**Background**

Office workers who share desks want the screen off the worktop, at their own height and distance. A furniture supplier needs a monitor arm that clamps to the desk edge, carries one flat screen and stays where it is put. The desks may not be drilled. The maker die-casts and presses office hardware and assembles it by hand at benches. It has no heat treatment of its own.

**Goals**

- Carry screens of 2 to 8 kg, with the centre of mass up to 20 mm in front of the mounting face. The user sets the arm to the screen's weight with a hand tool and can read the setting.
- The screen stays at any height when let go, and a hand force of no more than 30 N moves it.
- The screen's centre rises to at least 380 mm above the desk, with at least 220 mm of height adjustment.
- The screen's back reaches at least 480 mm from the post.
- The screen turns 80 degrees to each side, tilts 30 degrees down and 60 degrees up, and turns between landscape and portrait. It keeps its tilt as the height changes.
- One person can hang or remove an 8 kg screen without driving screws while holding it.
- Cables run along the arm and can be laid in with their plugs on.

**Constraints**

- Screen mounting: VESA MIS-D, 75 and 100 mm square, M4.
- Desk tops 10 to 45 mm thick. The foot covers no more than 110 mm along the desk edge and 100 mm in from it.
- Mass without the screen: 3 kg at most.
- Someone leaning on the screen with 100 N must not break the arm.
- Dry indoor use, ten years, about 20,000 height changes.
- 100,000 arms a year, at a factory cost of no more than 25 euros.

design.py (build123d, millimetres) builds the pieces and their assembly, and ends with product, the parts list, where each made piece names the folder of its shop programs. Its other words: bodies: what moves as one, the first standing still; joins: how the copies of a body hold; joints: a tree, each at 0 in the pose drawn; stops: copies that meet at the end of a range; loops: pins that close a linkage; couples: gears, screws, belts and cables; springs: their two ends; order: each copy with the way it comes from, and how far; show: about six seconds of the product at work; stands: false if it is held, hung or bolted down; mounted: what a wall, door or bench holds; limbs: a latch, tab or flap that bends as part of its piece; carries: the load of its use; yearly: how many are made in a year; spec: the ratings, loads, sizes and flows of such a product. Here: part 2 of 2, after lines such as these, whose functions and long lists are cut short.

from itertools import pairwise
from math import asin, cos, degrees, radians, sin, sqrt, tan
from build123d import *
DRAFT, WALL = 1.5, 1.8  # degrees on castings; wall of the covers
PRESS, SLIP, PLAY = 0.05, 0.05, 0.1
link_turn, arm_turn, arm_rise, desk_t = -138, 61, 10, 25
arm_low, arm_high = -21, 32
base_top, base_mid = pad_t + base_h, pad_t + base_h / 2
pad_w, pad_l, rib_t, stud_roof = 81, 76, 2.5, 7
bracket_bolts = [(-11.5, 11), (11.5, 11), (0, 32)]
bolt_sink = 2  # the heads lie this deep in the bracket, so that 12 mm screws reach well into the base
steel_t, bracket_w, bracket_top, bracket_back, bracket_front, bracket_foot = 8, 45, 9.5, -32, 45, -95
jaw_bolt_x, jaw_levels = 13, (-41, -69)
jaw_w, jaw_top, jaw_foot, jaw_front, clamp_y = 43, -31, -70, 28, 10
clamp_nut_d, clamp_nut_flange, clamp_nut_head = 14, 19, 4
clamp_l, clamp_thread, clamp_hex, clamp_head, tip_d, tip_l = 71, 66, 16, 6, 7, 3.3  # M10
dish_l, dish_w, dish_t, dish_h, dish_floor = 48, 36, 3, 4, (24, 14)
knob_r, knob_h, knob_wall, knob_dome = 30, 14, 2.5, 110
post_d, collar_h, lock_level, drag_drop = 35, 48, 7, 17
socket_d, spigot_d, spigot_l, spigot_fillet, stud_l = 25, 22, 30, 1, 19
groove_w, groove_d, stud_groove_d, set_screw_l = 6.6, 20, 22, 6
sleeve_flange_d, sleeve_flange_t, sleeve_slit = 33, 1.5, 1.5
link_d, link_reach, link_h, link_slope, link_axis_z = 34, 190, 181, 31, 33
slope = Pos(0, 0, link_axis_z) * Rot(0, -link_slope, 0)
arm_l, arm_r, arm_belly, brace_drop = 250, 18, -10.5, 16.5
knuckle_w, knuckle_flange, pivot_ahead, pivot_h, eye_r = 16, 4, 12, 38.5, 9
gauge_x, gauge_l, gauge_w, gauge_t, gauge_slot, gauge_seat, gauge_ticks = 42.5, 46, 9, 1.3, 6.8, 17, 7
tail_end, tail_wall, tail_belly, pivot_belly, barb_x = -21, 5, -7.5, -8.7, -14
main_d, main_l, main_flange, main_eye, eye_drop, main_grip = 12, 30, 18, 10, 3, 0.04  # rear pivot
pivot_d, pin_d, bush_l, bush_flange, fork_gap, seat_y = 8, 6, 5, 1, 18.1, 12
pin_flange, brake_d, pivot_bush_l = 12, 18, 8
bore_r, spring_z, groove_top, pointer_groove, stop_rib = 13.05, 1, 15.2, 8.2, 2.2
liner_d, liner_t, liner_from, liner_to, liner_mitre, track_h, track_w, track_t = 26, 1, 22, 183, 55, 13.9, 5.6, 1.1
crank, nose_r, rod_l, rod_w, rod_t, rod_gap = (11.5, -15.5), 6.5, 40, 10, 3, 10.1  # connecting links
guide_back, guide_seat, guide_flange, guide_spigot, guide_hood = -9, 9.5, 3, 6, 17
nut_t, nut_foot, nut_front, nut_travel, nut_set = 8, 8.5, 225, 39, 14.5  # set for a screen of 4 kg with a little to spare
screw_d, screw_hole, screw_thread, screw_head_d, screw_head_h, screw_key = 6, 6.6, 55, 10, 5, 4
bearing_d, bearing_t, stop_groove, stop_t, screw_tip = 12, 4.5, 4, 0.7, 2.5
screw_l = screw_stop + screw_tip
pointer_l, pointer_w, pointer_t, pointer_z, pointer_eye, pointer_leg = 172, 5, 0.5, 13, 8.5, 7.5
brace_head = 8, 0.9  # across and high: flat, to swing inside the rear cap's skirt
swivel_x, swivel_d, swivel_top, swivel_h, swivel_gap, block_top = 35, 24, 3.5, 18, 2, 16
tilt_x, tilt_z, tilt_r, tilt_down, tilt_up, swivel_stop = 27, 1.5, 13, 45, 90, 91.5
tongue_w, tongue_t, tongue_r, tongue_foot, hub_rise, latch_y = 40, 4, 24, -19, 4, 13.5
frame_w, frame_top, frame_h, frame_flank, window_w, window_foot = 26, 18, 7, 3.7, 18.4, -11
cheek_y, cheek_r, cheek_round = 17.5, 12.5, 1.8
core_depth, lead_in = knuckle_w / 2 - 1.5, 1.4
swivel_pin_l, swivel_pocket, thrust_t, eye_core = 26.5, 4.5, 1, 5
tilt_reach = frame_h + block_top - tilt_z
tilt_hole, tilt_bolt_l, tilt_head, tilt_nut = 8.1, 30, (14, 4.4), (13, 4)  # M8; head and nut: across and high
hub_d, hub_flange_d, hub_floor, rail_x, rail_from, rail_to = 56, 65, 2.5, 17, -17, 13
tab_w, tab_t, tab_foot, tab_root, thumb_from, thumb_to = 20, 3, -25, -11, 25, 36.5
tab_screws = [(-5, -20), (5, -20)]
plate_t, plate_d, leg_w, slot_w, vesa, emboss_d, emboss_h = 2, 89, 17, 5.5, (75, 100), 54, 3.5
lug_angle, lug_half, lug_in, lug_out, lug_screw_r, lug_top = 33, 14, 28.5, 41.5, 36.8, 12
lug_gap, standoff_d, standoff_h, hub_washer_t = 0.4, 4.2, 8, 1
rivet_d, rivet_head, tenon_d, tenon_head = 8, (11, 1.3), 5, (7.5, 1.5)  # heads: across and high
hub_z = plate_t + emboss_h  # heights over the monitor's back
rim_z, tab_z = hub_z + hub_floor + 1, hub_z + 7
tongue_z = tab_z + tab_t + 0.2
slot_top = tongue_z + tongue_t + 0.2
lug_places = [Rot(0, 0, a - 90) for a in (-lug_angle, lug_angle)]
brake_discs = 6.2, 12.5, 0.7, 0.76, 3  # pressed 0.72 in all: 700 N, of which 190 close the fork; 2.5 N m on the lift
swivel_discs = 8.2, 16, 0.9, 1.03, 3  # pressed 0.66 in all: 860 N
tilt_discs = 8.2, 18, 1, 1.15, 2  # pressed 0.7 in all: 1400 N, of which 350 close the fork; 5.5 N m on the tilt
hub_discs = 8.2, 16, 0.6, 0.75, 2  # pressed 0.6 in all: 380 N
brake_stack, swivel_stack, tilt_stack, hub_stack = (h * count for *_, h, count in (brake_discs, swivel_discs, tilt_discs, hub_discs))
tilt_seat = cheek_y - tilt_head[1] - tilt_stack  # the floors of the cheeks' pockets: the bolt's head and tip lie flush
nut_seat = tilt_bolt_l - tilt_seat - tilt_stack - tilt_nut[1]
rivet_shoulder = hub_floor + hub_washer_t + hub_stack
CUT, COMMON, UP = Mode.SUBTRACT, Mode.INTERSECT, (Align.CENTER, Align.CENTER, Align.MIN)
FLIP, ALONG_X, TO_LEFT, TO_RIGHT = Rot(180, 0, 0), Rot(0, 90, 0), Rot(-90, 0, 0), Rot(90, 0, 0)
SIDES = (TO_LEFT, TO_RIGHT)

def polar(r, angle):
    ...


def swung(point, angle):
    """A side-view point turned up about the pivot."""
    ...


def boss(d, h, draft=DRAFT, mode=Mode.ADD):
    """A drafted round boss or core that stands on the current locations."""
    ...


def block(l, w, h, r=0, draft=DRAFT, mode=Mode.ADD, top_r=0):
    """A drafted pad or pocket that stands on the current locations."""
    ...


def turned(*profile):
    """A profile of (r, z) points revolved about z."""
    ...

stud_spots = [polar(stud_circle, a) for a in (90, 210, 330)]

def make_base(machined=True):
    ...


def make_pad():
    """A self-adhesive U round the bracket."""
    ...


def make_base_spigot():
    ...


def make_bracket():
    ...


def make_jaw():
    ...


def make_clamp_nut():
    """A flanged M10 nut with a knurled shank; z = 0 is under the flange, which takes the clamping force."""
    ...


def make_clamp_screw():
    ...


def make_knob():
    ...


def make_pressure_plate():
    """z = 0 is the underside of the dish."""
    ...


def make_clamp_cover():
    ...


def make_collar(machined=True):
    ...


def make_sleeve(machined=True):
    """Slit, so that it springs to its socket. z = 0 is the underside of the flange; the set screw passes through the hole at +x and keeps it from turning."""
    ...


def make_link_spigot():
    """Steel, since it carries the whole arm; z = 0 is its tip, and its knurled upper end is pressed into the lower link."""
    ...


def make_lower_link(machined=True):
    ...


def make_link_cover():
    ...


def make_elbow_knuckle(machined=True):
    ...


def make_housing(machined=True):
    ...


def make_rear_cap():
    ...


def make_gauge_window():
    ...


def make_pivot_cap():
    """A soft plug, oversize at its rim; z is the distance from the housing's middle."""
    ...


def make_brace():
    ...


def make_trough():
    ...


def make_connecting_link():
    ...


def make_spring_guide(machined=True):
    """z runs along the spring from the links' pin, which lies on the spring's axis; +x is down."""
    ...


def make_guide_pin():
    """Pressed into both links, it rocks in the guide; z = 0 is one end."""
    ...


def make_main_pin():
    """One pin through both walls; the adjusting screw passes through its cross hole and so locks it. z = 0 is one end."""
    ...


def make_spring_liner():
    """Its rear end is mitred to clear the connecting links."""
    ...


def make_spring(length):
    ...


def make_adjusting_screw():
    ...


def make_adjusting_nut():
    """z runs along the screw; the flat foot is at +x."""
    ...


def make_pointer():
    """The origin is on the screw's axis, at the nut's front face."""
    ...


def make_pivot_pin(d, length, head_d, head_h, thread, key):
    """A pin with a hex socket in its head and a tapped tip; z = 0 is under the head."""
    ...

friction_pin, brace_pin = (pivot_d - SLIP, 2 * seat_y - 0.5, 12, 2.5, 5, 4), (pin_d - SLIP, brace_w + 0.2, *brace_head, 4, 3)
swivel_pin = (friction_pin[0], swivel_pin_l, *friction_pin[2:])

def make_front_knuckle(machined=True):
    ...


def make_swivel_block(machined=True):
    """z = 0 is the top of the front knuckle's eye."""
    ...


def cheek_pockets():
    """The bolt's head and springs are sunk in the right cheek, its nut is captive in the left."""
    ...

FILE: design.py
def make_tilt_bracket(machined=True):
    """z points from the tongue's back toward the arm, y is up from the hub's centre."""
    with BuildSketch() as tongue:
        Circle(tongue_r)
        Rectangle(2 * tongue_r, tongue_r, align=(Align.CENTER, Align.MAX))
        with Locations((0, tongue_foot)):
            Rectangle(tongue_w, 2 * tongue_r, align=(Align.CENTER, Align.MIN), mode=COMMON)
        fillet(tongue.vertices().group_by(Axis.Y)[0], 3)
    with BuildPart() as cheek_boss:
        boss(2 * cheek_r, cheek_y - frame_w / 2, 3)
        fillet(cheek_boss.edges().sort_by(Axis.Z)[-1], cheek_round)
    with BuildPart() as p:
        extrude(tongue.sketch, tongue_t, taper=DRAFT)
        chamfer([e for e in p.edges().group_by(Axis.Z)[-1] if e.center().Y > latch_y], lead_in - 0.3)  # leads the hub on
        with BuildPart():  # the frame, sloped at its sides and top, and cut to the tongue's arc
            for z, more, foot in ((tongue_t, frame_flank, tongue_foot + 0.3), (frame_h, 0, tongue_foot + 0.5)):
                with BuildSketch(Plane.XY.offset(z)), Locations((0, foot)):
                    Rectangle(frame_w + 2 * more, frame_top + more - foot, align=(Align.CENTER, Align.MIN))
            loft(ruled=True)
            with BuildPart(mode=COMMON):
                boss(2 * (tongue_r - lead_in + 0.2), frame_h + 1, 2)
                Box(tongue_w, tongue_r, frame_h + 1, align=(Align.CENTER, Align.MAX, Align.MIN))
        with BuildPart():  # the cheeks run on from the frame's sides
            with BuildSketch(Plane.YZ):
                with BuildLine():
                    eye = CenterArc((-hub_rise, tilt_reach), cheek_r, 22, 150)
                    root = JernArc((frame_top - 1, frame_h), (-1, 0), 3, -68)
                    Line(root @ 1, eye @ 0)
                    Polyline(eye @ 1, (tongue_foot + 0.5, frame_h), root @ 0)
                make_face()
            extrude(amount=frame_w / 2, both=True)
            with Locations(Pos(0, 0, tilt_reach + tilt_r) * FLIP):  # as cast, the fork has draft and stock
                block(fork_gap - 0.4 * (not machined), 2 * tongue_w, tilt_reach + tilt_r, draft=0 if machined else 1.3, mode=CUT)
        with Locations([Pos(side * frame_w / 2, -hub_rise, tilt_reach) * Rot(0, side * 90, 0) for side in (-1, 1)]):
            add(cheek_boss.part)
        add(cheek_pockets(), mode=CUT)
        with Locations((0, (latch_y + window_foot) / 2, 0)):  # the tab's barb catches under this window's top
            block(window_w, latch_y - window_foot, frame_h, 1, 3, CUT)
        if machined:
            with Locations(Pos(0, -hub_rise, tilt_reach) * ALONG_X):
                Hole(tilt_hole / 2)
    return p.part


def hub_cores():
    """Windows under the rails, the rails' lead-ins, and pockets behind the cheeks."""
    with BuildPart() as ramps:
        with BuildSketch(Plane.YZ.offset(rail_x), Plane.YZ.offset(-tongue_w / 2 - 0.2)), Locations((rail_from, slot_top)):
            Polygon((0, 0), (4 * lead_in, 0), (0, lead_in), align=None)
        extrude(amount=tongue_w / 2 + 0.2 - rail_x)
    with BuildPart() as p, Locations((0, 0, hub_z)):
        with Locations((0, (rail_from + rail_to) / 2)), GridLocations(rail_x + tongue_w / 2 + 0.2, 0, 2, 1):
            block(tongue_w / 2 - rail_x + 0.6, rail_to - rail_from + 0.4, slot_top - hub_z, draft=0.8)
        with GridLocations(28, 0, 2, 1):
            block(2.6, 42, tab_z - hub_z + 1, 1, 1)
        with Locations((0, rail_to + 2)), GridLocations(36, 0, 2, 1):
            block(3.4, 7, tab_z - hub_z + 1, 1.5, 1)
        with GridLocations(47.6, 0, 2, 1):
            block(3, 18, slot_top - hub_z, 1, 1)
    return p.part + ramps.part


def make_hub():
    """Like the plate, tab and lugs: z is the height over the monitor's back, y is up."""
    floor = hub_z + hub_floor
    with BuildPart() as p:
        r, bore = hub_flange_d / 2, rivet_d / 2 + PLAY
        add(turned((bore, hub_z), (r, hub_z), (r - 0.2, rim_z), (r - 2, rim_z), (r - 2.2, floor), (hub_d / 2, floor), (hub_d / 2 - 0.3, slot_top + 2.5), (bore, slot_top + 2.5)))
        for width, level in ((tab_w + 1.2, floor), (2 * rail_x + 0.3, slot_top - 0.4)):
            with Locations(Pos(0, 0, slot_top + 3) * FLIP):
                block(width, hub_d + 2, slot_top + 3 - level, draft=1, mode=CUT)
        with BuildSketch(Plane.XY.offset(tongue_z - PLAY)):  # pocket for the tongue
            Circle(tongue_r + 0.05)
            Rectangle(hub_d, hub_d, align=(Align.CENTER, Align.MAX))
            Rectangle(tongue_w + 0.4, 2 * hub_d, mode=COMMON)
        extrude(amount=slot_top - tongue_z + PLAY, mode=CUT)
        with Locations((0, rail_from, tongue_z)):  # the mouth is open below the rails
            Box(tongue_w + 0.4, hub_d, hub_d, align=(Align.CENTER, Align.MAX, Align.MIN), mode=CUT)
        with BuildSketch(Plane.XY.offset(tongue_z)):
            Circle(tongue_r + 0.05)
            split(bisect_by=Plane.XZ.offset(-rail_to), keep=Keep.BOTTOM)
        extrude(amount=hub_d, mode=CUT)
        add(hub_cores(), mode=CUT)
        with Locations([(x, y, floor) for x, y in tab_screws]):  # the tab's seat
            boss(6.5, tab_z - floor)
        with Locations((0, tab_root - 1, floor)):
            block(tab_w + 2, 2, tab_z - floor)
        with Locations([(x, y, hub_z) for x, y in tab_screws]):
            boss(2.4, tab_z - hub_z, 0.6, CUT)
    return p.part


def make_release_tab():
    top = tab_z + tab_t
    with BuildPart() as p:
        with Locations((0, (tab_foot + thumb_to) / 2, tab_z)):
            block(tab_w, thumb_to - tab_foot, tab_t, 1.5)
        with Locations((0, (thumb_from + thumb_to) / 2, top)):
            block(tab_w - 0.2, thumb_to - thumb_from - 0.2, tongue_t, 1.5, 3)
        fillet(p.edges().group_by(Axis.Z)[-1], 1)
        with Locations((0, (thumb_from + thumb_to) / 2, tab_z)):
            block(tab_w - 4, thumb_to - thumb_from - 4, tongue_t, 1, 3, CUT)
        with BuildSketch(Plane.YZ), Locations((latch_y - 0.3, top)):  # barb
            Polygon((0, 0), (-0.05, 1.1), (-1, 1.1), (-5.5, 0), align=None)
        extrude(amount=6, both=True)
        with BuildSketch(Plane.XZ.offset(-thumb_from - 1.5)), Locations((0, top + tongue_t)):  # ridge on the thumb pad
            Polygon((-1.5, 0), (1.5, 0), (0, 0.5), align=None)
        extrude(amount=thumb_from + 3 - thumb_to)
        Hole(rivet_head[0] / 2 + 0.4)  # clears the rivet
        with Locations([(x, y, top) for x, y in tab_screws]):
            CounterSinkHole(1.6, 2.8, tab_t, 90)
    return p.part


def lug_cores():
    """Room for the standoff and a pocket on each side of it."""
    with BuildPart() as p, Locations((0, 0, plate_t)):
        with Locations((lug_screw_r, 0)):
            boss(standoff_d + 0.4, standoff_h + 0.4 - plate_t, 0.6)
        with PolarLocations(lug_screw_r + 0.3, 2, -8.5, 34):
            block(5, 3, 7.5, 1, 1)
    return p.part


def make_lug():
    """Centred on +x."""
    with BuildPart() as p:
        with BuildSketch(Plane.XY.offset(plate_t)) as plan:
            Polygon((0, 0), polar(2 * lug_out, -lug_half), polar(2 * lug_out, lug_half), align=None)
            Circle(lug_out, mode=COMMON)
            Circle(lug_in - 0.2, mode=CUT)
            fillet(plan.vertices(), 1.5)
        extrude(amount=lug_top - plate_t, taper=1)
        fillet(p.edges().group_by(Axis.Z)[-1], 0.8)
        with Locations((0, 0, plate_t)):
            boss(hub_flange_d + 0.7, rim_z + lug_gap - plate_t, 1, CUT)
        add(lug_cores(), mode=CUT)
        with Locations((lug_screw_r, 0, lug_top)):
            CounterSinkHole(1.7, 3.1, lug_top, 90)
    return p.part


def plate_outline():
    """The slots take VESA MIS-D 75 and 100."""
    near, far = (size / sqrt(2) for size in vesa)
    with BuildSketch() as outline:
        Circle(plate_d / 2)
        for angle in (45, -45):
            SlotCenterToCenter(2 * far + 1.5, leg_w, rotation=angle)
        fillet([v for v in outline.vertices() if abs(Vector(v).length - plate_d / 2) < 0.01 and abs(v.X * v.Y) > 1], 10)
    return outline.sketch, [(polar(near, a), polar(far, a)) for a in range(45, 360, 90)]


def make_vesa_plate():
    outline, slots = plate_outline()
    with BuildPart() as p:
        with BuildSketch():
            add(outline)
            for near, far in slots:
                SlotArc(Edge.make_line(near, far), slot_w, mode=CUT)
        extrude(amount=plate_t)
        for level, mode in ((plate_t, Mode.ADD), (0, CUT)):  # makes room for the rivet's head
            with Locations((0, 0, level)):
                boss(emboss_d + 2 * emboss_h, emboss_h, 45, mode)
        Hole(tenon_d / 2 + PLAY)
        with Locations([place * Pos(lug_screw_r, 0) for place in lug_places]):
            Hole(standoff_d / 2)
    return p.part


def make_rivet(set_head=True):
    """A shoulder rivet: the shoulder seats on the plate and fixes the springs' height. z = 0 is under its head; the blank has a longer tenon."""
    (head_d, head_h), (d, h), r, foot = rivet_head, tenon_head, tenon_d / 2, -rivet_shoulder - plate_t
    tail = foot - h * (d / tenon_d) ** 2
    end = [(0, foot - h), (d / 2, foot - h), (d / 2, foot), (r, foot)] if set_head else [(0, tail), (r, tail)]
    return turned(*end, (r, -rivet_shoulder), (rivet_d / 2, -rivet_shoulder), (rivet_d / 2, 0), (head_d / 2, 0), (head_d / 2, head_h), (0, head_h))


# ---- Bought parts
def make_screw(d, length, head_d, head_h, kind="button"):
    """kind: button, low and sunk heads have a hex socket, pan and cross (sunk) heads a cross recess, a set screw has no head."""
    r, big = d / 2, head_d / 2
    sunk = [(r, -head_h), (big, 0), (0, 0)]
    head = {"button": [(r, 0), (big, 0), (big, 0.15 * head_h), (0.85 * big, 0.5 * head_h), (0.42 * big, head_h), (0, head_h)],
            "pan": [(r, 0), (big, 0), (big, 0.45 * head_h), (0.6 * big, head_h), (0, head_h)], "low": [(r, 0), (big, 0), (big, head_h), (0, head_h)],
            "sunk": sunk, "cross": sunk, "set": [(r, 0), (0, 0)]}[kind]
    with BuildPart() as p:
        add(turned((0, -length), (0.8 * r, -length), (r, 0.2 * r - length), *head))
        with BuildSketch(Plane.XY.offset(head[-1][1])):
            if kind in ("pan", "cross"):
                Rectangle(d, d / 4)
                Rectangle(d / 4, d)
            else:
                RegularPolygon(d / 4 if kind == "set" else d / 3.2, 6, major_radius=False)
        extrude(amount=-0.4 * d, mode=CUT)
    return p.part


def make_washer(bore, d, t):
    return turned((bore / 2, 0), (d / 2, 0), (d / 2, t), (bore / 2, t))


def disc_springs(place, bore, d, t, h, count):
    """A stack of disc springs as fitted, turned in turn so that the last bears with its inner edge."""
    disc = turned((bore / 2, h - t), (d / 2 - 0.5, 0), (d / 2, 0), (d / 2, t), (bore / 2 + 0.5, h), (bore / 2, h))
    return [place * (Pos(0, 0, i * h) if (count - i) % 2 else Pos(0, 0, (i + 1) * h) * FLIP) * disc for i in range(count)]


def make_bush(bore, flange_d):
    """A flanged plain bush; z = 0 is under its flange."""
    inner, outer, foot = bore / 2 + 0.01, bore / 2 + 1.01, bush_flange - bush_l
    return turned((inner, foot), (outer, foot), (outer, 0), (flange_d / 2, 0), (flange_d / 2, bush_flange), (inner, bush_flange))


def make_dowel(d, length):
    return turned((0, 0), (0.4 * d, 0), (d / 2, 0.1 * d), (d / 2, length - 0.1 * d), (0.4 * d, length), (0, length))


def make_clip():
    """DIN 6799, open toward +x."""
    with BuildPart() as p:
        add(make_washer(stop_groove, 9, stop_t))
        Box(9, 0.8 * stop_groove, stop_t, align=(Align.MIN, Align.CENTER, Align.MIN), mode=CUT)
    return p.part


def make_nut(bore, flats, height):
    with BuildPart() as p:
        with BuildSketch():
            RegularPolygon(flats / 2, 6, major_radius=False)
        extrude(amount=height)
        Hole(bore / 2)
    return p.part


insert_d, insert_l = 7, 10  # the monitor's own M4 inserts
vesa_spots = [(x * vesa[1] / 2, y * vesa[1] / 2) for x in (-1, 1) for y in (-1, 1)]


def make_monitor():
    with BuildPart() as p:
        with Locations((0, 0, -34)):
            block(540, 320, 16, 4, 0)
        with Locations((0, 0, -18)):
            block(540, 320, 20, 0, 50)
        fillet(p.edges().group_by(Axis.Z)[-1], 30)
        block(123, 123, 5, 2, 0, CUT)
        for y, length, width in ((-143, 224, 20), (144, 484, 4)):
            with Locations((0, y, -16)):
                block(length, width, 20, 1.5, 0, CUT)
        with Locations(vesa_spots):
            Hole(insert_d / 2, insert_l + 2)
    return p.part


def rod_slant(rise):
    """The connecting links' angle to the housing."""
    return degrees(asin((spring_z - swung(crank, -rise)[1]) / rod_l))


def guide_place(rise):
    """Where they hold the guide's pin along it."""
    return swung(crank, -rise)[0] + polar(rod_l, rod_slant(rise))[0]


guide_x, nut_x = guide_place(arm_rise), nut_front - nut_set
spring_fitted, rod_mean = nut_x - guide_x - guide_seat, (rod_slant(arm_low) + rod_slant(arm_high)) / 2

clamp_z = -desk_t - dish_t - dish_h
desk = Pos(0, 0, clamp_l + clamp_head + knob_wall - clamp_z)
clamp = desk * Pos(0, clamp_y, clamp_z)
collar = desk * Pos(0, 0, base_top)
link = collar * Pos(0, 0, collar_h + sleeve_flange_t) * Rot(0, 0, link_turn)
socket = link * Pos(link_reach, 0, link_h)
knuckle = socket * Rot(0, 0, arm_turn - link_turn) * Pos(pivot_ahead, 0, sleeve_flange_t + pivot_h)
arm = knuckle * Rot(0, -arm_rise, 0)
brace = knuckle * Pos(0, 0, -brace_drop) * Rot(0, -arm_rise, 0)
crank_pin, guide_pin = knuckle * Pos(crank[0], 0, crank[1]), arm * Pos(guide_x, 0, spring_z)
rod = Plane(crank_pin.position, x_dir=guide_pin.position - crank_pin.position, z_dir=Plane(arm).y_dir).location
bore = arm * Pos(0, 0, spring_z) * ALONG_X
nut_face = arm * Pos(nut_x + nut_t, 0, spring_z)
front = arm * Pos(arm_l, 0, 0) * Rot(0, arm_rise, 0)
swivel = front * Pos(swivel_x, 0, swivel_top) * Rot(0, 0, 90 - arm_turn)
tilt = swivel * Pos(tilt_x, 0, tilt_z)
tongue = tilt * Plane((tilt_reach, 0, hub_rise), x_dir=(0, -1, 0), z_dir=(-1, 0, 0)).location
plate = tongue * Pos(0, 0, -tongue_z)
brace_eyes = [brace, brace * Pos(arm_l, 0, 0)]
brake, swivel_head = front * TO_RIGHT * Pos(0, 0, seat_y), swivel * Pos(0, 0, block_top - swivel_pocket + thrust_t)

swivel_tip = swivel_head * FLIP * Pos(0, 0, swivel_pin_l)
hub_seat = plate * Pos(0, 0, hub_z + hub_floor)

if __name__ == "__main__":
    sleeve, plug, lug, bar = make_sleeve(), make_pivot_cap(), make_lug(), make_connecting_link()

    set_screw = make_screw(6, set_screw_l, 6, 0, "set")
    assembly = Compound(children=[
        desk * make_base(),  # Base-1
        desk * make_pad(),  # Pad-1
        collar * make_base_spigot(),  # Base spigot-1
        *[collar * Pos(x, y, -stud_roof) * FLIP * make_screw(6, 16, 10.5, 3.3) for x, y in stud_spots],  # Spigot screw
        desk * make_bracket(),  # Clamp bracket-1
        *[desk * Pos(x, y, bracket_top - steel_t + bolt_sink) * FLIP * make_screw(6, 12, 13.44, 3.72, "sunk") for x, y in bracket_bolts],  # Bracket screw
        desk * make_jaw(),  # Clamp jaw-1
        *[desk * Pos(x, bracket_back + 2 * steel_t, jaw_levels[0]) * TO_LEFT * make_screw(6, 16, 13.44, 3.72, "sunk") for x in (-jaw_bolt_x, jaw_bolt_x)],  # Jaw screw
        desk * Pos(0, clamp_y, jaw_foot + steel_t) * make_clamp_nut(),  # Clamp nut-1
        clamp * make_clamp_screw(),  # Clamp screw-1
        clamp * make_knob(),  # Knob-1
        clamp * make_pressure_plate(),  # Pressure plate-1
        clamp * Pos(0, 0, tip_l) * make_washer(4.3, 9, 0.8),  # Washer-1
        clamp * Pos(0, 0, tip_l + 0.8) * make_screw(4, 8, 7.6, 2.2),  # Keeper screw-1
        desk * make_clamp_cover(),  # Clamp cover-1
        collar * make_collar(),  # Collar-1
        collar * Pos(0, 0, lock_level) * TO_RIGHT * Pos(0, 0, stud_groove_d / 2 + set_screw_l) * set_screw,  # Set screw-1
        *[place * Pos(groove_d / 2 + set_screw_l, 0, -drag_drop) * ALONG_X * set_screw for place in (collar * Pos(0, 0, collar_h) * Rot(0, 0, -90), socket)],  # Set screw
        *[place * sleeve for place in (collar * Pos(0, 0, collar_h) * Rot(0, 0, -90), socket)],  # Sleeve
        link * make_lower_link(),  # Lower link-1
        link * Pos(0, 0, -spigot_l) * make_link_spigot(),  # Link spigot-1
        link * slope * make_link_cover(),  # Link cover-1
        knuckle * make_elbow_knuckle(),  # Elbow knuckle-1
        *[knuckle * side * Pos(0, 0, knuckle_w / 2) * make_bush(main_d, main_flange) for side in SIDES],  # Main bush
        *[front * side * Pos(0, 0, knuckle_w / 2 + 0.8 - pivot_bush_l) * make_washer(pivot_d + 0.02, pivot_d + 2.02, pivot_bush_l) for side in SIDES],  # Pivot bush
        *[front * side * Pos(0, 0, knuckle_w / 2) * make_washer(pivot_d + 2.2, brake_d, 1) for side in SIDES],  # Brake washer
        *[place * side * Pos(0, 0, knuckle_w / 2) * make_bush(pin_d, pin_flange) for place in brace_eyes for side in SIDES],  # Brace bush
        crank_pin * TO_LEFT * Pos(0, 0, -5) * make_washer(pin_d + 0.04, pin_d + 2.03, 10),  # Crank bush-1
        crank_pin * TO_LEFT * Pos(0, 0, -8) * make_dowel(pin_d, 16),  # Crank pin-1
        arm * make_housing(),  # Housing-1
        arm * TO_RIGHT * Pos(0, 0, -main_l / 2) * make_main_pin(),  # Main pin-1
        arm * make_rear_cap(),  # Rear cap-1
        arm * Pos(gauge_x, 0, gauge_seat) * make_gauge_window(),  # Gauge window-1
        *[arm * Pos(arm_l, 0, 0) * side * plug for side in SIDES],  # Pivot cap
        *[rod * Pos(0, 0, z) * bar for z in (rod_gap / 2, -rod_gap / 2 - rod_t)],  # Connecting link
        bore * Pos(0, 0, guide_x) * make_spring_guide(),  # Spring guide-1
        guide_pin * Rot(0, rod_mean - rod_slant(arm_rise), 0) * TO_LEFT * Pos(0, 0, -rod_gap / 2 - rod_t) * make_guide_pin(),  # Guide pin-1
        bore * Pos(0, 0, liner_from) * make_spring_liner(),  # Spring liner-1
        bore * Pos(0, 0, guide_x + guide_seat) * make_spring(spring_fitted),  # Spring-1
        bore * Pos(0, 0, nut_x) * make_adjusting_nut(),  # Adjusting nut-1
        nut_face * make_pointer(),  # Pointer-1
        nut_face * Pos(pointer_t, 0, pointer_eye) * ALONG_X * make_screw(3, 6, 5.6, 2.4, "pan"),  # Pointer screw-1
        bore * Pos(0, 0, tail_end - bearing_t / 2) * make_washer(screw_d + 0.2, bearing_d, bearing_t / 2),  # Bearing seat-1
        bore * Pos(0, 0, tail_end - bearing_t) * make_washer(screw_d + 0.05, bearing_d, bearing_t / 2),  # Bearing race-1
        bore * Pos(0, 0, tail_end - bearing_t) * FLIP * make_adjusting_screw(),  # Adjusting screw-1
        bore * Pos(0, 0, nut_front + nut_t) * Rot(0, 0, 180) * make_clip(),  # Stop clip-1
        brace * make_brace(),  # Brace-1
        *[eye * TO_LEFT * Pos(0, 0, brace_pin[1] / 2) * make_pivot_pin(*brace_pin) for eye in brace_eyes],  # Brace pin
        *[eye * TO_RIGHT * Pos(0, 0, brace_pin[1] / 2) * make_screw(4, 6, *brace_head, "low") for eye in brace_eyes],  # Brace screw
        brace * make_trough(),  # Cable trough-1
        front * make_front_knuckle(),  # Front knuckle-1
        front * TO_LEFT * Pos(0, 0, seat_y) * make_pivot_pin(*friction_pin),  # Friction pin-1
        *disc_springs(brake, *brake_discs),  # Disc spring
        brake * Pos(0, 0, brake_stack) * make_screw(5, 10, 9, 1.5, "low"),  # Friction screw-1
        swivel_head * make_pivot_pin(*swivel_pin),  # Swivel pin-1
        swivel_head * FLIP * make_washer(8.2, 12, thrust_t),  # Thrust washer-1
        *disc_springs(swivel_tip * Pos(0, 0, -swivel_stack), *swivel_discs),  # Swivel spring
        swivel_tip * make_washer(5.3, 15, 1.2),  # End washer-1
        swivel_tip * Pos(0, 0, 1.2) * make_screw(5, 10, 9.5, 2.75),  # Swivel screw-1
        swivel * make_washer(8.4, swivel_d, swivel_gap),  # Swivel washer-1
        swivel * make_swivel_block(),  # Swivel block-1
        tongue * make_tilt_bracket(),  # Tilt bracket-1
        *[tilt * side * Pos(0, 0, knuckle_w / 2) * make_washer(8.4, 24, 1) for side in SIDES],  # Friction washer
        *disc_springs(tilt * TO_RIGHT * Pos(0, 0, tilt_seat), *tilt_discs),  # Tilt spring
        tilt * TO_RIGHT * Pos(0, 0, tilt_seat + tilt_stack) * make_screw(8, tilt_bolt_l, *tilt_head),  # Tilt bolt-1
        tilt * TO_LEFT * Pos(0, 0, nut_seat) * Rot(0, 0, 90) * make_nut(8, *tilt_nut),  # Tilt nut-1
        plate * make_hub(),  # Hub-1
        plate * make_release_tab(),  # Release tab-1
        *[plate * Pos(x, y, tab_z + tab_t - 0.05) * make_screw(2.9, 9.5, 5.5, 1.3, "cross") for x, y in tab_screws],  # Tab screw
        hub_seat * make_washer(8.1, 14, hub_washer_t),  # Hub washer-1
        *disc_springs(hub_seat * Pos(0, 0, hub_washer_t), *hub_discs),  # Hub spring
        plate * Pos(0, 0, hub_z + rivet_shoulder) * make_rivet(),  # Rivet-1
        plate * make_vesa_plate(),  # VESA plate-1
        *[plate * place * Pos(lug_screw_r, 0) * make_washer(3, standoff_d, standoff_h) for place in lug_places],  # Standoff
        *[plate * place * lug for place in lug_places],  # Lug
        *[plate * place * Pos(lug_screw_r, 0, lug_top) * make_screw(3, 8, 6, 1.5, "cross") for place in lug_places],  # Lug screw
        *[plate * Pos(x, y, plate_t) * make_screw(4, 10, 8, 3.1, "pan") for x, y in vesa_spots],  # Monitor screw
        plate * make_monitor(),  # Monitor-1
        *[plate * Pos(x, y, -insert_l) * make_washer(4, insert_d, insert_l) for x, y in vesa_spots],  # Monitor insert
    ])


def made(folder, material, finish, **more):
    return {"folder": folder, "material": material, "finish": finish, **more}


def bought(name, finish="zinc steel", **more):
    return {"bought": name, "finish": finish, **more}


def thread(d, pitch, z0, z1, male=False):
    return [{"male": male, "d": d, "pitch": pitch, "from": [0, 0, z0], "to": [0, 0, z1]}]


def copies(name, *numbers):
    return [f"{name}-{n}" for n in numbers]


def at(place):
    return list(place.position)


def way(place, *direction):
    return list((place * Pos(*direction)).position - place.position)


def joint(name, kind, on, moves, place, axis, span=None, **more):
    return {"name": name, "type": kind, "on": on, "moves": moves, "at": at(place), "axis": way(place, *axis), **({"range": span} if span else {}), **more}


def put(names, place=Pos(), direction=(0, 0, 1), travel=40):
    return {"put": names if isinstance(names, list) else [names], "from": way(place, *direction), "travel": travel}


def put_each(names, *how):
    return [put(name, *how) for name in names]


def group(name, *steps):
    return {"group": name, "steps": list(steps)}


CAST, STEEL, STRONG_STEEL, NYLON = "aluminium A380", "mild steel S235", "structural steel S355", "PA6-GF30"
GREY, GREY_PLASTIC, BLACK = "#9a9590 paint", "#8e8a86 plastic", "#1c1a19 plastic"
MONITOR = "24 inch monitor with VESA 100 inserts"
X, Y, Z, BACK, RIGHT, DOWN = (1, 0, 0), (0, 1, 0), (0, 0, 1), (-1, 0, 0), (0, -1, 0), (0, 0, -1)
lift_range = [arm_low - arm_rise, arm_high - arm_rise]
clamp_range = [mm * 360 / 1.5 for mm in (jaw_foot + steel_t + clamp_nut_head - clamp_z, bracket_top - steel_t + desk_t)]
nut_range = [nut_set - nut_travel, nut_set]

product = {
    "name": "Spring-balanced monitor arm",
    "yearly": 100000,
    "pieces": {
        "Base": made("base", CAST, GREY),
        "Pad": made("pad", "silicone", "black rubber"),
        "Base spigot": made("base_spigot", "free-cutting steel 11SMnPb30", "zinc steel"),
        "Clamp bracket": made("bracket", STRONG_STEEL, "black paint"),
        "Clamp jaw": made("jaw", STRONG_STEEL, "zinc steel"),
        "Clamp nut": made("clamp_nut", "cold-heading steel C10C", "zinc steel", threads=thread(10, 1.5, -steel_t, clamp_nut_head)),
        "Clamp screw": made("clamp_screw", "cold-heading steel C10C", "zinc steel", threads=thread(10, 1.5, 0, -clamp_thread, True)),
        "Knob": made("knob", NYLON, GREY_PLASTIC),
        "Pressure plate": made("pressure_plate", STRONG_STEEL, "zinc steel"),
        "Clamp cover": made("clamp_cover", "ABS", GREY_PLASTIC),
        "Collar": made("collar", CAST, GREY),
        "Sleeve": made("sleeve", "acetal (POM)", GREY_PLASTIC),
        "Lower link": made("lower_link", CAST, GREY),
        "Link spigot": made("link_spigot", "steel C45", "zinc steel"),
        "Link cover": made("link_cover", "ABS", BLACK),
        "Elbow knuckle": made("elbow_knuckle", CAST, GREY),
        "Housing": made("housing", CAST, GREY),
        "Main pin": made("main_pin", "steel C45", "zinc steel"),
        "Rear cap": made("rear_cap", "ABS", BLACK),
        "Gauge window": made("gauge_window", "acrylic", "clear"),
        "Pivot cap": made("pivot_cap", "TPE", GREY_PLASTIC),
        "Connecting link": made("connecting_link", STRONG_STEEL, "blackened steel"),
        "Spring guide": made("spring_guide", "sintered steel", "steel"),
        "Guide pin": made("guide_pin", "free-cutting steel 11SMnPb30", "blackened steel"),
        "Spring liner": made("spring_liner", "acetal (POM)", BLACK),
        "Spring": made("spring", "spring steel 54SiCr6", "blackened steel"),
        "Adjusting screw": made("adjusting_screw", "bolt steel 23MnB4", "zinc steel", threads=thread(screw_d, 1, screw_thread - screw_l, -screw_l, True)),
        "Adjusting nut": made("adjusting_nut", STEEL, "zinc steel", threads=thread(screw_d, 1, 0, nut_t)),
        "Pointer": made("pointer", "steel DC01", "zinc steel"),
        "Brace": made("brace", STEEL, GREY),
        "Brace pin": made("brace_pin", "cold-heading steel C10C", "zinc steel"),
        "Cable trough": made("trough", "ABS", BLACK),
        "Front knuckle": made("front_knuckle", CAST, GREY),
        "Friction pin": made("friction_pin", "bolt steel 23MnB4", "zinc steel"),
        "Swivel pin": made("swivel_pin", "bolt steel 23MnB4", "zinc steel"),
        "Swivel block": made("swivel_block", CAST, GREY),
        "Tilt bracket": made("tilt_bracket", CAST, GREY),
        "Hub": made("hub", NYLON, GREY_PLASTIC),
        "Release tab": made("release_tab", "acetal (POM)", GREY_PLASTIC),
        "Lug": made("lug", NYLON, GREY_PLASTIC),
        "Rivet": made("rivet", "cold-heading steel C10C", "zinc steel", set=True),
        "VESA plate": made("vesa_plate", STRONG_STEEL, GREY),
        "Spigot screw": bought("ISO7380 M6x16 with locking patch"),
        "Bracket screw": bought("ISO10642 M6x12"),
        "Jaw screw": bought("ISO10642 M6x16"),
        "Washer": bought("ISO7089 M4"),
        "Keeper screw": bought("ISO7380 M4x8 with locking patch"),
        "Set screw": bought("ISO4026 M6x6 with nylon tip and locking patch", "blackened steel"),
        "Main bush": bought("flanged polymer plain bush 12x14x5", BLACK, material=NYLON, grams=0.4),
        "Pivot bush": bought("polymer plain bush 8x10x8", BLACK, material=NYLON, grams=0.3),
        "Brake washer": bought("fibre friction washer 10.2x18x1", BLACK, material="phenolic laminate", grams=0.2),
        "Crank bush": bought("oil-filled sintered bronze bush 6x8x10", "bronze", material="sintered bronze", grams=1.5),
        "Brace bush": bought("flanged polymer plain bush 6x8x5", BLACK, material=NYLON, grams=0.2),
        "Brace screw": bought("thin-head socket screw M4x6 with locking patch", material=STEEL, grams=0.8, threads=thread(4, 0.7, 0, -6, True)),
        "Crank pin": bought("ISO 8734 hardened dowel pin 6x16", "steel", material="bearing steel 100Cr6", grams=3.5),
        "Stop clip": bought("DIN6799 4", "blackened steel"),
        "Pointer screw": bought("ISO7045 M3x6"),
        "Bearing seat": bought("thrust ball bearing F6-12M, 6x12x4.5", "steel", material="bearing steel 100Cr6", grams=1),
        "Bearing race": bought("thrust ball bearing F6-12M, 6x12x4.5", "steel", material="bearing steel 100Cr6", grams=1),
        "Disc spring": bought("DIN 2093 disc spring 12.5x6.2x0.7, 1.0 high when free", "blackened steel", material="spring steel", grams=0.5),
        "Friction screw": bought("ultra-low-head socket screw M5x10 with locking patch", material="alloy steel 42CrMo4", grams=2, threads=thread(5, 0.8, 0, -10, True)),
        "Thrust washer": bought("nylon washer 8.2x12x1", GREY_PLASTIC, material="PA6", grams=0.1),
        "Swivel spring": bought("DIN 2093 disc spring 16x8.2x0.9, 1.25 high when free", "blackened steel", material="spring steel", grams=1),
        "End washer": bought("ISO 7093 large washer 5.3x15x1.2", material=STEEL, grams=1.5),
        "Swivel screw": bought("ISO7380 M5x10 with locking patch"),  # tight against the pin's end, so the swivel can't undo it
        "Swivel washer": bought("nylon washer 8.4x24x2", GREY_PLASTIC, material="PA6", grams=0.9),
        "Friction washer": bought("fibre friction washer 8.4x24x1", BLACK, material="phenolic laminate", grams=0.5),
        "Tilt bolt": bought("ISO7380 M8x30 with locking patch"),
        "Tilt spring": bought("DIN 2093 disc spring 18x8.2x1, 1.5 high when free", "blackened steel", material="spring steel", grams=1.6),
        "Tilt nut": bought("ISO4035 M8"),
        "Hub washer": bought("DIN 988 shim washer 8x14x1", "steel", material=STEEL, grams=0.8),
        "Hub spring": bought("DIN 2093 disc spring 16x8.2x0.6, 1.05 high when free", "blackened steel", material="spring steel", grams=0.7),
        "Standoff": bought("STANDOFF M3x8"),
        "Lug screw": bought("ISO 7046 countersunk cross-head screw M3x8", material=STEEL, grams=0.4, threads=thread(3, 0.5, -1.5, -8, True)),
        "Tab screw": bought("ISO 7050 countersunk tapping screw ST2.9x9.5", material=STEEL, grams=0.4, threads=thread(2.9, -1.1, -1.3, -9.5, True)),
        "Monitor screw": bought("ISO7045 M4x10"),
        "Monitor": bought(MONITOR, "#2b2624 plastic", material="ABS", grams=4000, prop=True),
        "Monitor insert": bought(MONITOR, "brass", material="brass C360", grams=2, threads=thread(4, 0.7, 0, insert_l)),
    },
    "bodies": {
        "base": ["Base-1"],
        "clamp screw": ["Clamp screw-1", "Knob-1", "Washer-1", "Keeper screw-1"],
        "pressure plate": ["Pressure plate-1"],
        "lower link": ["Lower link-1", "Link spigot-1", "Link cover-1", "Sleeve-2", "Set screw-3"],
        "elbow knuckle": ["Elbow knuckle-1", "Crank bush-1", *copies("Main bush", 1, 2), *copies("Brace bush", 1, 2)],
        "housing": ["Housing-1", "Rear cap-1", "Gauge window-1", "Bearing seat-1", "Main pin-1", "Spring liner-1", "Friction pin-1", "Friction screw-1",
                    *copies("Disc spring", 1, 2, 3), *copies("Brake washer", 1, 2), *copies("Pivot cap", 1, 2)],
        "brace": ["Brace-1", "Cable trough-1", *copies("Brace pin", 1, 2), *copies("Brace screw", 1, 2)],
        "connecting link": [*copies("Connecting link", 1, 2), "Crank pin-1", "Guide pin-1"],
        "guide": ["Spring guide-1", "Spring-1"],
        "adjusting screw": ["Adjusting screw-1", "Bearing race-1", "Stop clip-1"],
        "nut": ["Adjusting nut-1", "Pointer-1", "Pointer screw-1"],
        "front knuckle": ["Front knuckle-1", "Swivel washer-1", "Swivel pin-1", "Thrust washer-1", "End washer-1", "Swivel screw-1",
                          *copies("Swivel spring", 1, 2, 3), *copies("Pivot bush", 1, 2), *copies("Brace bush", 3, 4)],
        "swivel block": ["Swivel block-1"],
        "tilt bracket": ["Tilt bracket-1", "Tilt bolt-1", "Tilt nut-1", *copies("Tilt spring", 1, 2), *copies("Friction washer", 1, 2)],
        "hub": ["Hub-1", "Release tab-1", *copies("Tab screw", 1, 2)],
        "plate": ["VESA plate-1", "Rivet-1", "Hub washer-1", "Monitor-1", *copies("Hub spring", 1, 2), *copies("Standoff", 1, 2),
                  *copies("Lug", 1, 2), *copies("Lug screw", 1, 2), *copies("Monitor screw", 1, 2, 3, 4), *copies("Monitor insert", 1, 2, 3, 4)],
    },

    "joins": [
        ["Pad-1", "Base-1", "glue"], ["Knob-1", "Clamp screw-1", "overmould"], ["Clamp cover-1", "Clamp bracket-1", "snap"],
        ["Clamp nut-1", "Clamp jaw-1", "press"], *[[name, "VESA plate-1", "press"] for name in copies("Standoff", 1, 2)], ["Link cover-1", "Lower link-1", "snap"],
        ["Link spigot-1", "Lower link-1", "press"], ["Rivet-1", "VESA plate-1", "stake"],
        *[[name, "Elbow knuckle-1", "press"] for name in ["Crank bush-1", *copies("Main bush", 1, 2), *copies("Brace bush", 1, 2)]],
        *[[name, "Front knuckle-1", "press"] for name in copies("Pivot bush", 1, 2) + copies("Brace bush", 3, 4)],
        *[[name, "Housing-1", "press"] for name in ["Main pin-1", *copies("Pivot cap", 1, 2)]],
        *[[pin, name, "press"] for pin in ("Crank pin-1", "Guide pin-1") for name in copies("Connecting link", 1, 2)],
        ["Rear cap-1", "Housing-1", "snap"], ["Gauge window-1", "Housing-1", "glue"], ["Cable trough-1", "Brace-1", "snap"],
    ],

    "joints": [
        joint("clamp", "screw", "base", "clamp screw", clamp, Z, clamp_range, pitch=1.5),
        joint("plate spin", "hinge", "clamp screw", "pressure plate", clamp, Z),
        joint("swing", "hinge", "base", "lower link", link, Z, holds_by=["Set screw-2", "Link spigot-1"]),  # both spigots are greased
        joint("elbow", "hinge", "lower link", "elbow knuckle", socket, Z, holds_by=["Set screw-3", "Elbow knuckle-1"]),
        # The arm stays where it is put: the friction screw at the front pivot holds what the spring leaves unbalanced, 2.6 N m at most, with the pins' own friction.
        joint("lift", "hinge", "elbow knuckle", "housing", knuckle, RIGHT, lift_range, holds_by=["Brake washer-2", "Front knuckle-1"]),
        joint("brace", "hinge", "elbow knuckle", "brace", brace, RIGHT),
        joint("level", "hinge", "housing", "front knuckle", front, RIGHT),
        joint("crank", "hinge", "elbow knuckle", "connecting link", crank_pin, RIGHT),
        joint("guide", "slide", "housing", "guide", bore * Pos(0, 0, guide_x), Z, [guide_place(a) - guide_x for a in (arm_high, arm_low)]),
        joint("adjust", "hinge", "housing", "adjusting screw", bore, Z, [-mm * 360 for mm in nut_range[::-1]]),
        joint("preload", "slide", "housing", "nut", nut_face, X, nut_range),
        joint("swivel", "hinge", "front knuckle", "swivel block", swivel, Z, [arm_turn - 90 + a for a in (-swivel_stop, swivel_stop)], holds_by=["Swivel block-1", "Swivel washer-1"]),
        joint("tilt", "hinge", "swivel block", "tilt bracket", tilt, RIGHT, [-tilt_down, tilt_up], holds_by=["Friction washer-1", "Swivel block-1"]),
        joint("release", "slide", "tilt bracket", "hub", tongue, Y, [0, 45], comes_out=True, after={"latch": 4.2}, holds_by="hand"),  # lifted off by hand; let go, it falls back to its seat and the barb catches
        joint("rotate", "hinge", "hub", "plate", plate, Z, holds_by=["Hub washer-1", "Hub-1"]),
    ],
    "limbs": [{"name": "latch", "of": "Release tab-1", "box": [[-tab_w, tab_root, tab_z - 1], [tab_w, thumb_to + 1, tab_z + 8]],
               "at": at(plate * Pos(0, tab_root, tab_z + tab_t / 2)), "axis": way(plate, *BACK), "range": [0, 4.5]}],
    "stops": [
        {"joint": "lift", "at": lift_range[1], "between": ["Housing-1", "Elbow knuckle-1"]},
        {"joint": "lift", "at": lift_range[0], "between": ["Housing-1", "Front knuckle-1"]},
        *[{"joint": "swivel", "at": arm_turn - 90 + a, "between": ["Swivel block-1", "Front knuckle-1"]} for a in (-swivel_stop, swivel_stop)],
        *[{"joint": "tilt", "at": a, "between": ["Tilt bracket-1", "Swivel block-1"]} for a in (-tilt_down, tilt_up)],
        {"joint": "clamp", "at": clamp_range[0], "between": ["Pressure plate-1", "Clamp nut-1"]},
        {"joint": "clamp", "at": clamp_range[1], "between": ["Pressure plate-1", "Clamp bracket-1"]},
        {"joint": "preload", "at": nut_range[0], "between": ["Adjusting nut-1", "Housing-1"]},
        {"joint": "preload", "at": nut_range[1], "between": ["Adjusting nut-1", "Stop clip-1"]},
        {"joint": "release", "at": 0, "between": ["Hub-1", "Tilt bracket-1"]},
    ],
    "loops": [{"between": ["brace", "front knuckle"], "at": at(brace_eyes[1]), "axis": way(arm, *Y)},
              {"between": ["connecting link", "guide"], "at": at(guide_pin), "axis": way(arm, *Y)}],
    "couples": [{"follows": "preload", "drive": "adjust", "ratio": -1 / 360, "between": ["Adjusting nut-1", "Adjusting screw-1"]}],
    "springs": [{"copy": "Spring-1", "from": ["guide", at(bore * Pos(0, 0, guide_x + guide_seat))], "to": ["nut", at(bore * Pos(0, 0, nut_x))]}],
    "order": [
        put("Base-1"), put("Pad-1", direction=DOWN), put("Base spigot-1"), put(copies("Spigot screw", 1, 2, 3), direction=DOWN),
        put("Clamp bracket-1", direction=DOWN), put(copies("Bracket screw", 1, 2, 3), direction=DOWN),
        group("jaw", group("knob", put("Clamp screw-1"), put("Knob-1", direction=DOWN)), put("Clamp jaw-1"), put("Clamp nut-1"), put("@knob", direction=DOWN, travel=60),
              put("Pressure plate-1"), put("Washer-1"), put("Keeper screw-1")),
        put("@jaw", direction=Y, travel=100), put(copies("Jaw screw", 1, 2), direction=Y), put("Clamp cover-1", direction=RIGHT),
        group("lower link", put("Lower link-1"), put("Link spigot-1", direction=DOWN)),
        put("Collar-1"), put("Set screw-1", direction=RIGHT), put("Sleeve-1"), put("@lower link"), put("Set screw-2", direction=RIGHT),
        put("Sleeve-2"), put("Link cover-1", link * slope),
        group("upper link",
              group("guide", put("Spring guide-1"), put("Guide pin-1", arm, Y)),
              group("nut", put("Adjusting nut-1"), put("Pointer-1", arm, X, 10), put("Pointer screw-1", arm, X)),
              group("wrist", put("Front knuckle-1"), put(["Pivot bush-1", "Brace bush-3"], arm, Y), put(["Pivot bush-2", "Brace bush-4"], arm, RIGHT),
                    put("Brake washer-1", arm, Y), put("Brake washer-2", arm, RIGHT)),
              put("Elbow knuckle-1"), put(["Main bush-1", "Brace bush-1", "Crank bush-1"], arm, Y), put(["Main bush-2", "Brace bush-2"], arm, RIGHT),
              put("Crank pin-1", arm, Y), put("Connecting link-1", arm, Y), put("@guide", arm, RIGHT), put("Connecting link-2", arm, RIGHT),
              put("Spring-1", arm, X), put("Spring liner-1", arm, X, 200), put("@nut", arm), put("Housing-1", arm), put("Main pin-1", arm, Y),
              put(["Bearing seat-1", "Bearing race-1"], arm, BACK), put("Adjusting screw-1", arm, BACK, screw_l + 10), put("Stop clip-1", arm, DOWN),  # the screw winds the slack spring up
              put("@wrist", arm, X), put("Friction pin-1", arm, Y), *put_each([*copies("Disc spring", 1, 2, 3), "Friction screw-1"], arm, RIGHT),
              {"put": ["Brace-1"], "path": [way(arm, 0, 0, -13), way(arm, 25, 0, 0), way(arm, 0, 0, -50)]}, put(copies("Brace pin", 1, 2), arm, Y), put(copies("Brace screw", 1, 2), arm, RIGHT),
              put("Pivot cap-1", arm, Y), put("Pivot cap-2", arm, RIGHT), put("Gauge window-1", arm), put("Rear cap-1", arm, BACK, 70), put("Cable trough-1", arm, DOWN),
              *put_each(["Swivel washer-1", "Swivel block-1", "Thrust washer-1", "Swivel pin-1"]), *put_each([*copies("Swivel spring", 1, 2, 3), "End washer-1", "Swivel screw-1"], swivel, DOWN),
              put("Tilt bracket-1", tilt, X), put(copies("Friction washer", 1, 2)), put("Tilt nut-1", tilt, Y, 20),
              *put_each([*copies("Tilt spring", 1, 2), "Tilt bolt-1"], tilt, RIGHT)),
        put("@upper link"), put("Set screw-3", socket, X),
        group("screen", put("VESA plate-1"), put(copies("Standoff", 1, 2), plate, DOWN), *put_each(["Hub-1", "Hub washer-1", *copies("Hub spring", 1, 2), "Rivet-1"], plate),
              put("Release tab-1", plate), put(copies("Tab screw", 1, 2), plate), put(copies("Lug", 1, 2), plate), put(copies("Lug screw", 1, 2), plate),
              put(["Monitor-1", *copies("Monitor insert", 1, 2, 3, 4)], plate, DOWN), put(copies("Monitor screw", 1, 2, 3, 4), plate)),
        put("@screen", travel=60),
    ],
    "show": [{"move": {"lift": 22}, "seconds": 1}, {"move": {"lift": -30}, "seconds": 1.5}, {"move": {"lift": 5, "swing": 40, "elbow": -30, "swivel": -35}, "seconds": 1.2},
             {"move": {"tilt": 20}, "seconds": 0.6}, {"move": {"tilt": 0, "rotate": 90}, "seconds": 1},
             {"move": {"lift": 0, "swing": 0, "elbow": 0, "swivel": 0, "rotate": 0}, "seconds": 1.2}],
    "stands": False,
    "mounted": ["Pad-1", "Pressure plate-1"],
    "carries": [{"on": ["VESA plate-1"], "newtons": 40}],  # with the monitor's own 4 kg, the rated 8 kg
    "spec": {"loads": [{"joint": "clamp", "newton_metres": 4.5}], "mates": [["VESA plate-1", "VESA 100"], ["VESA plate-1", "VESA 75"]]},
}
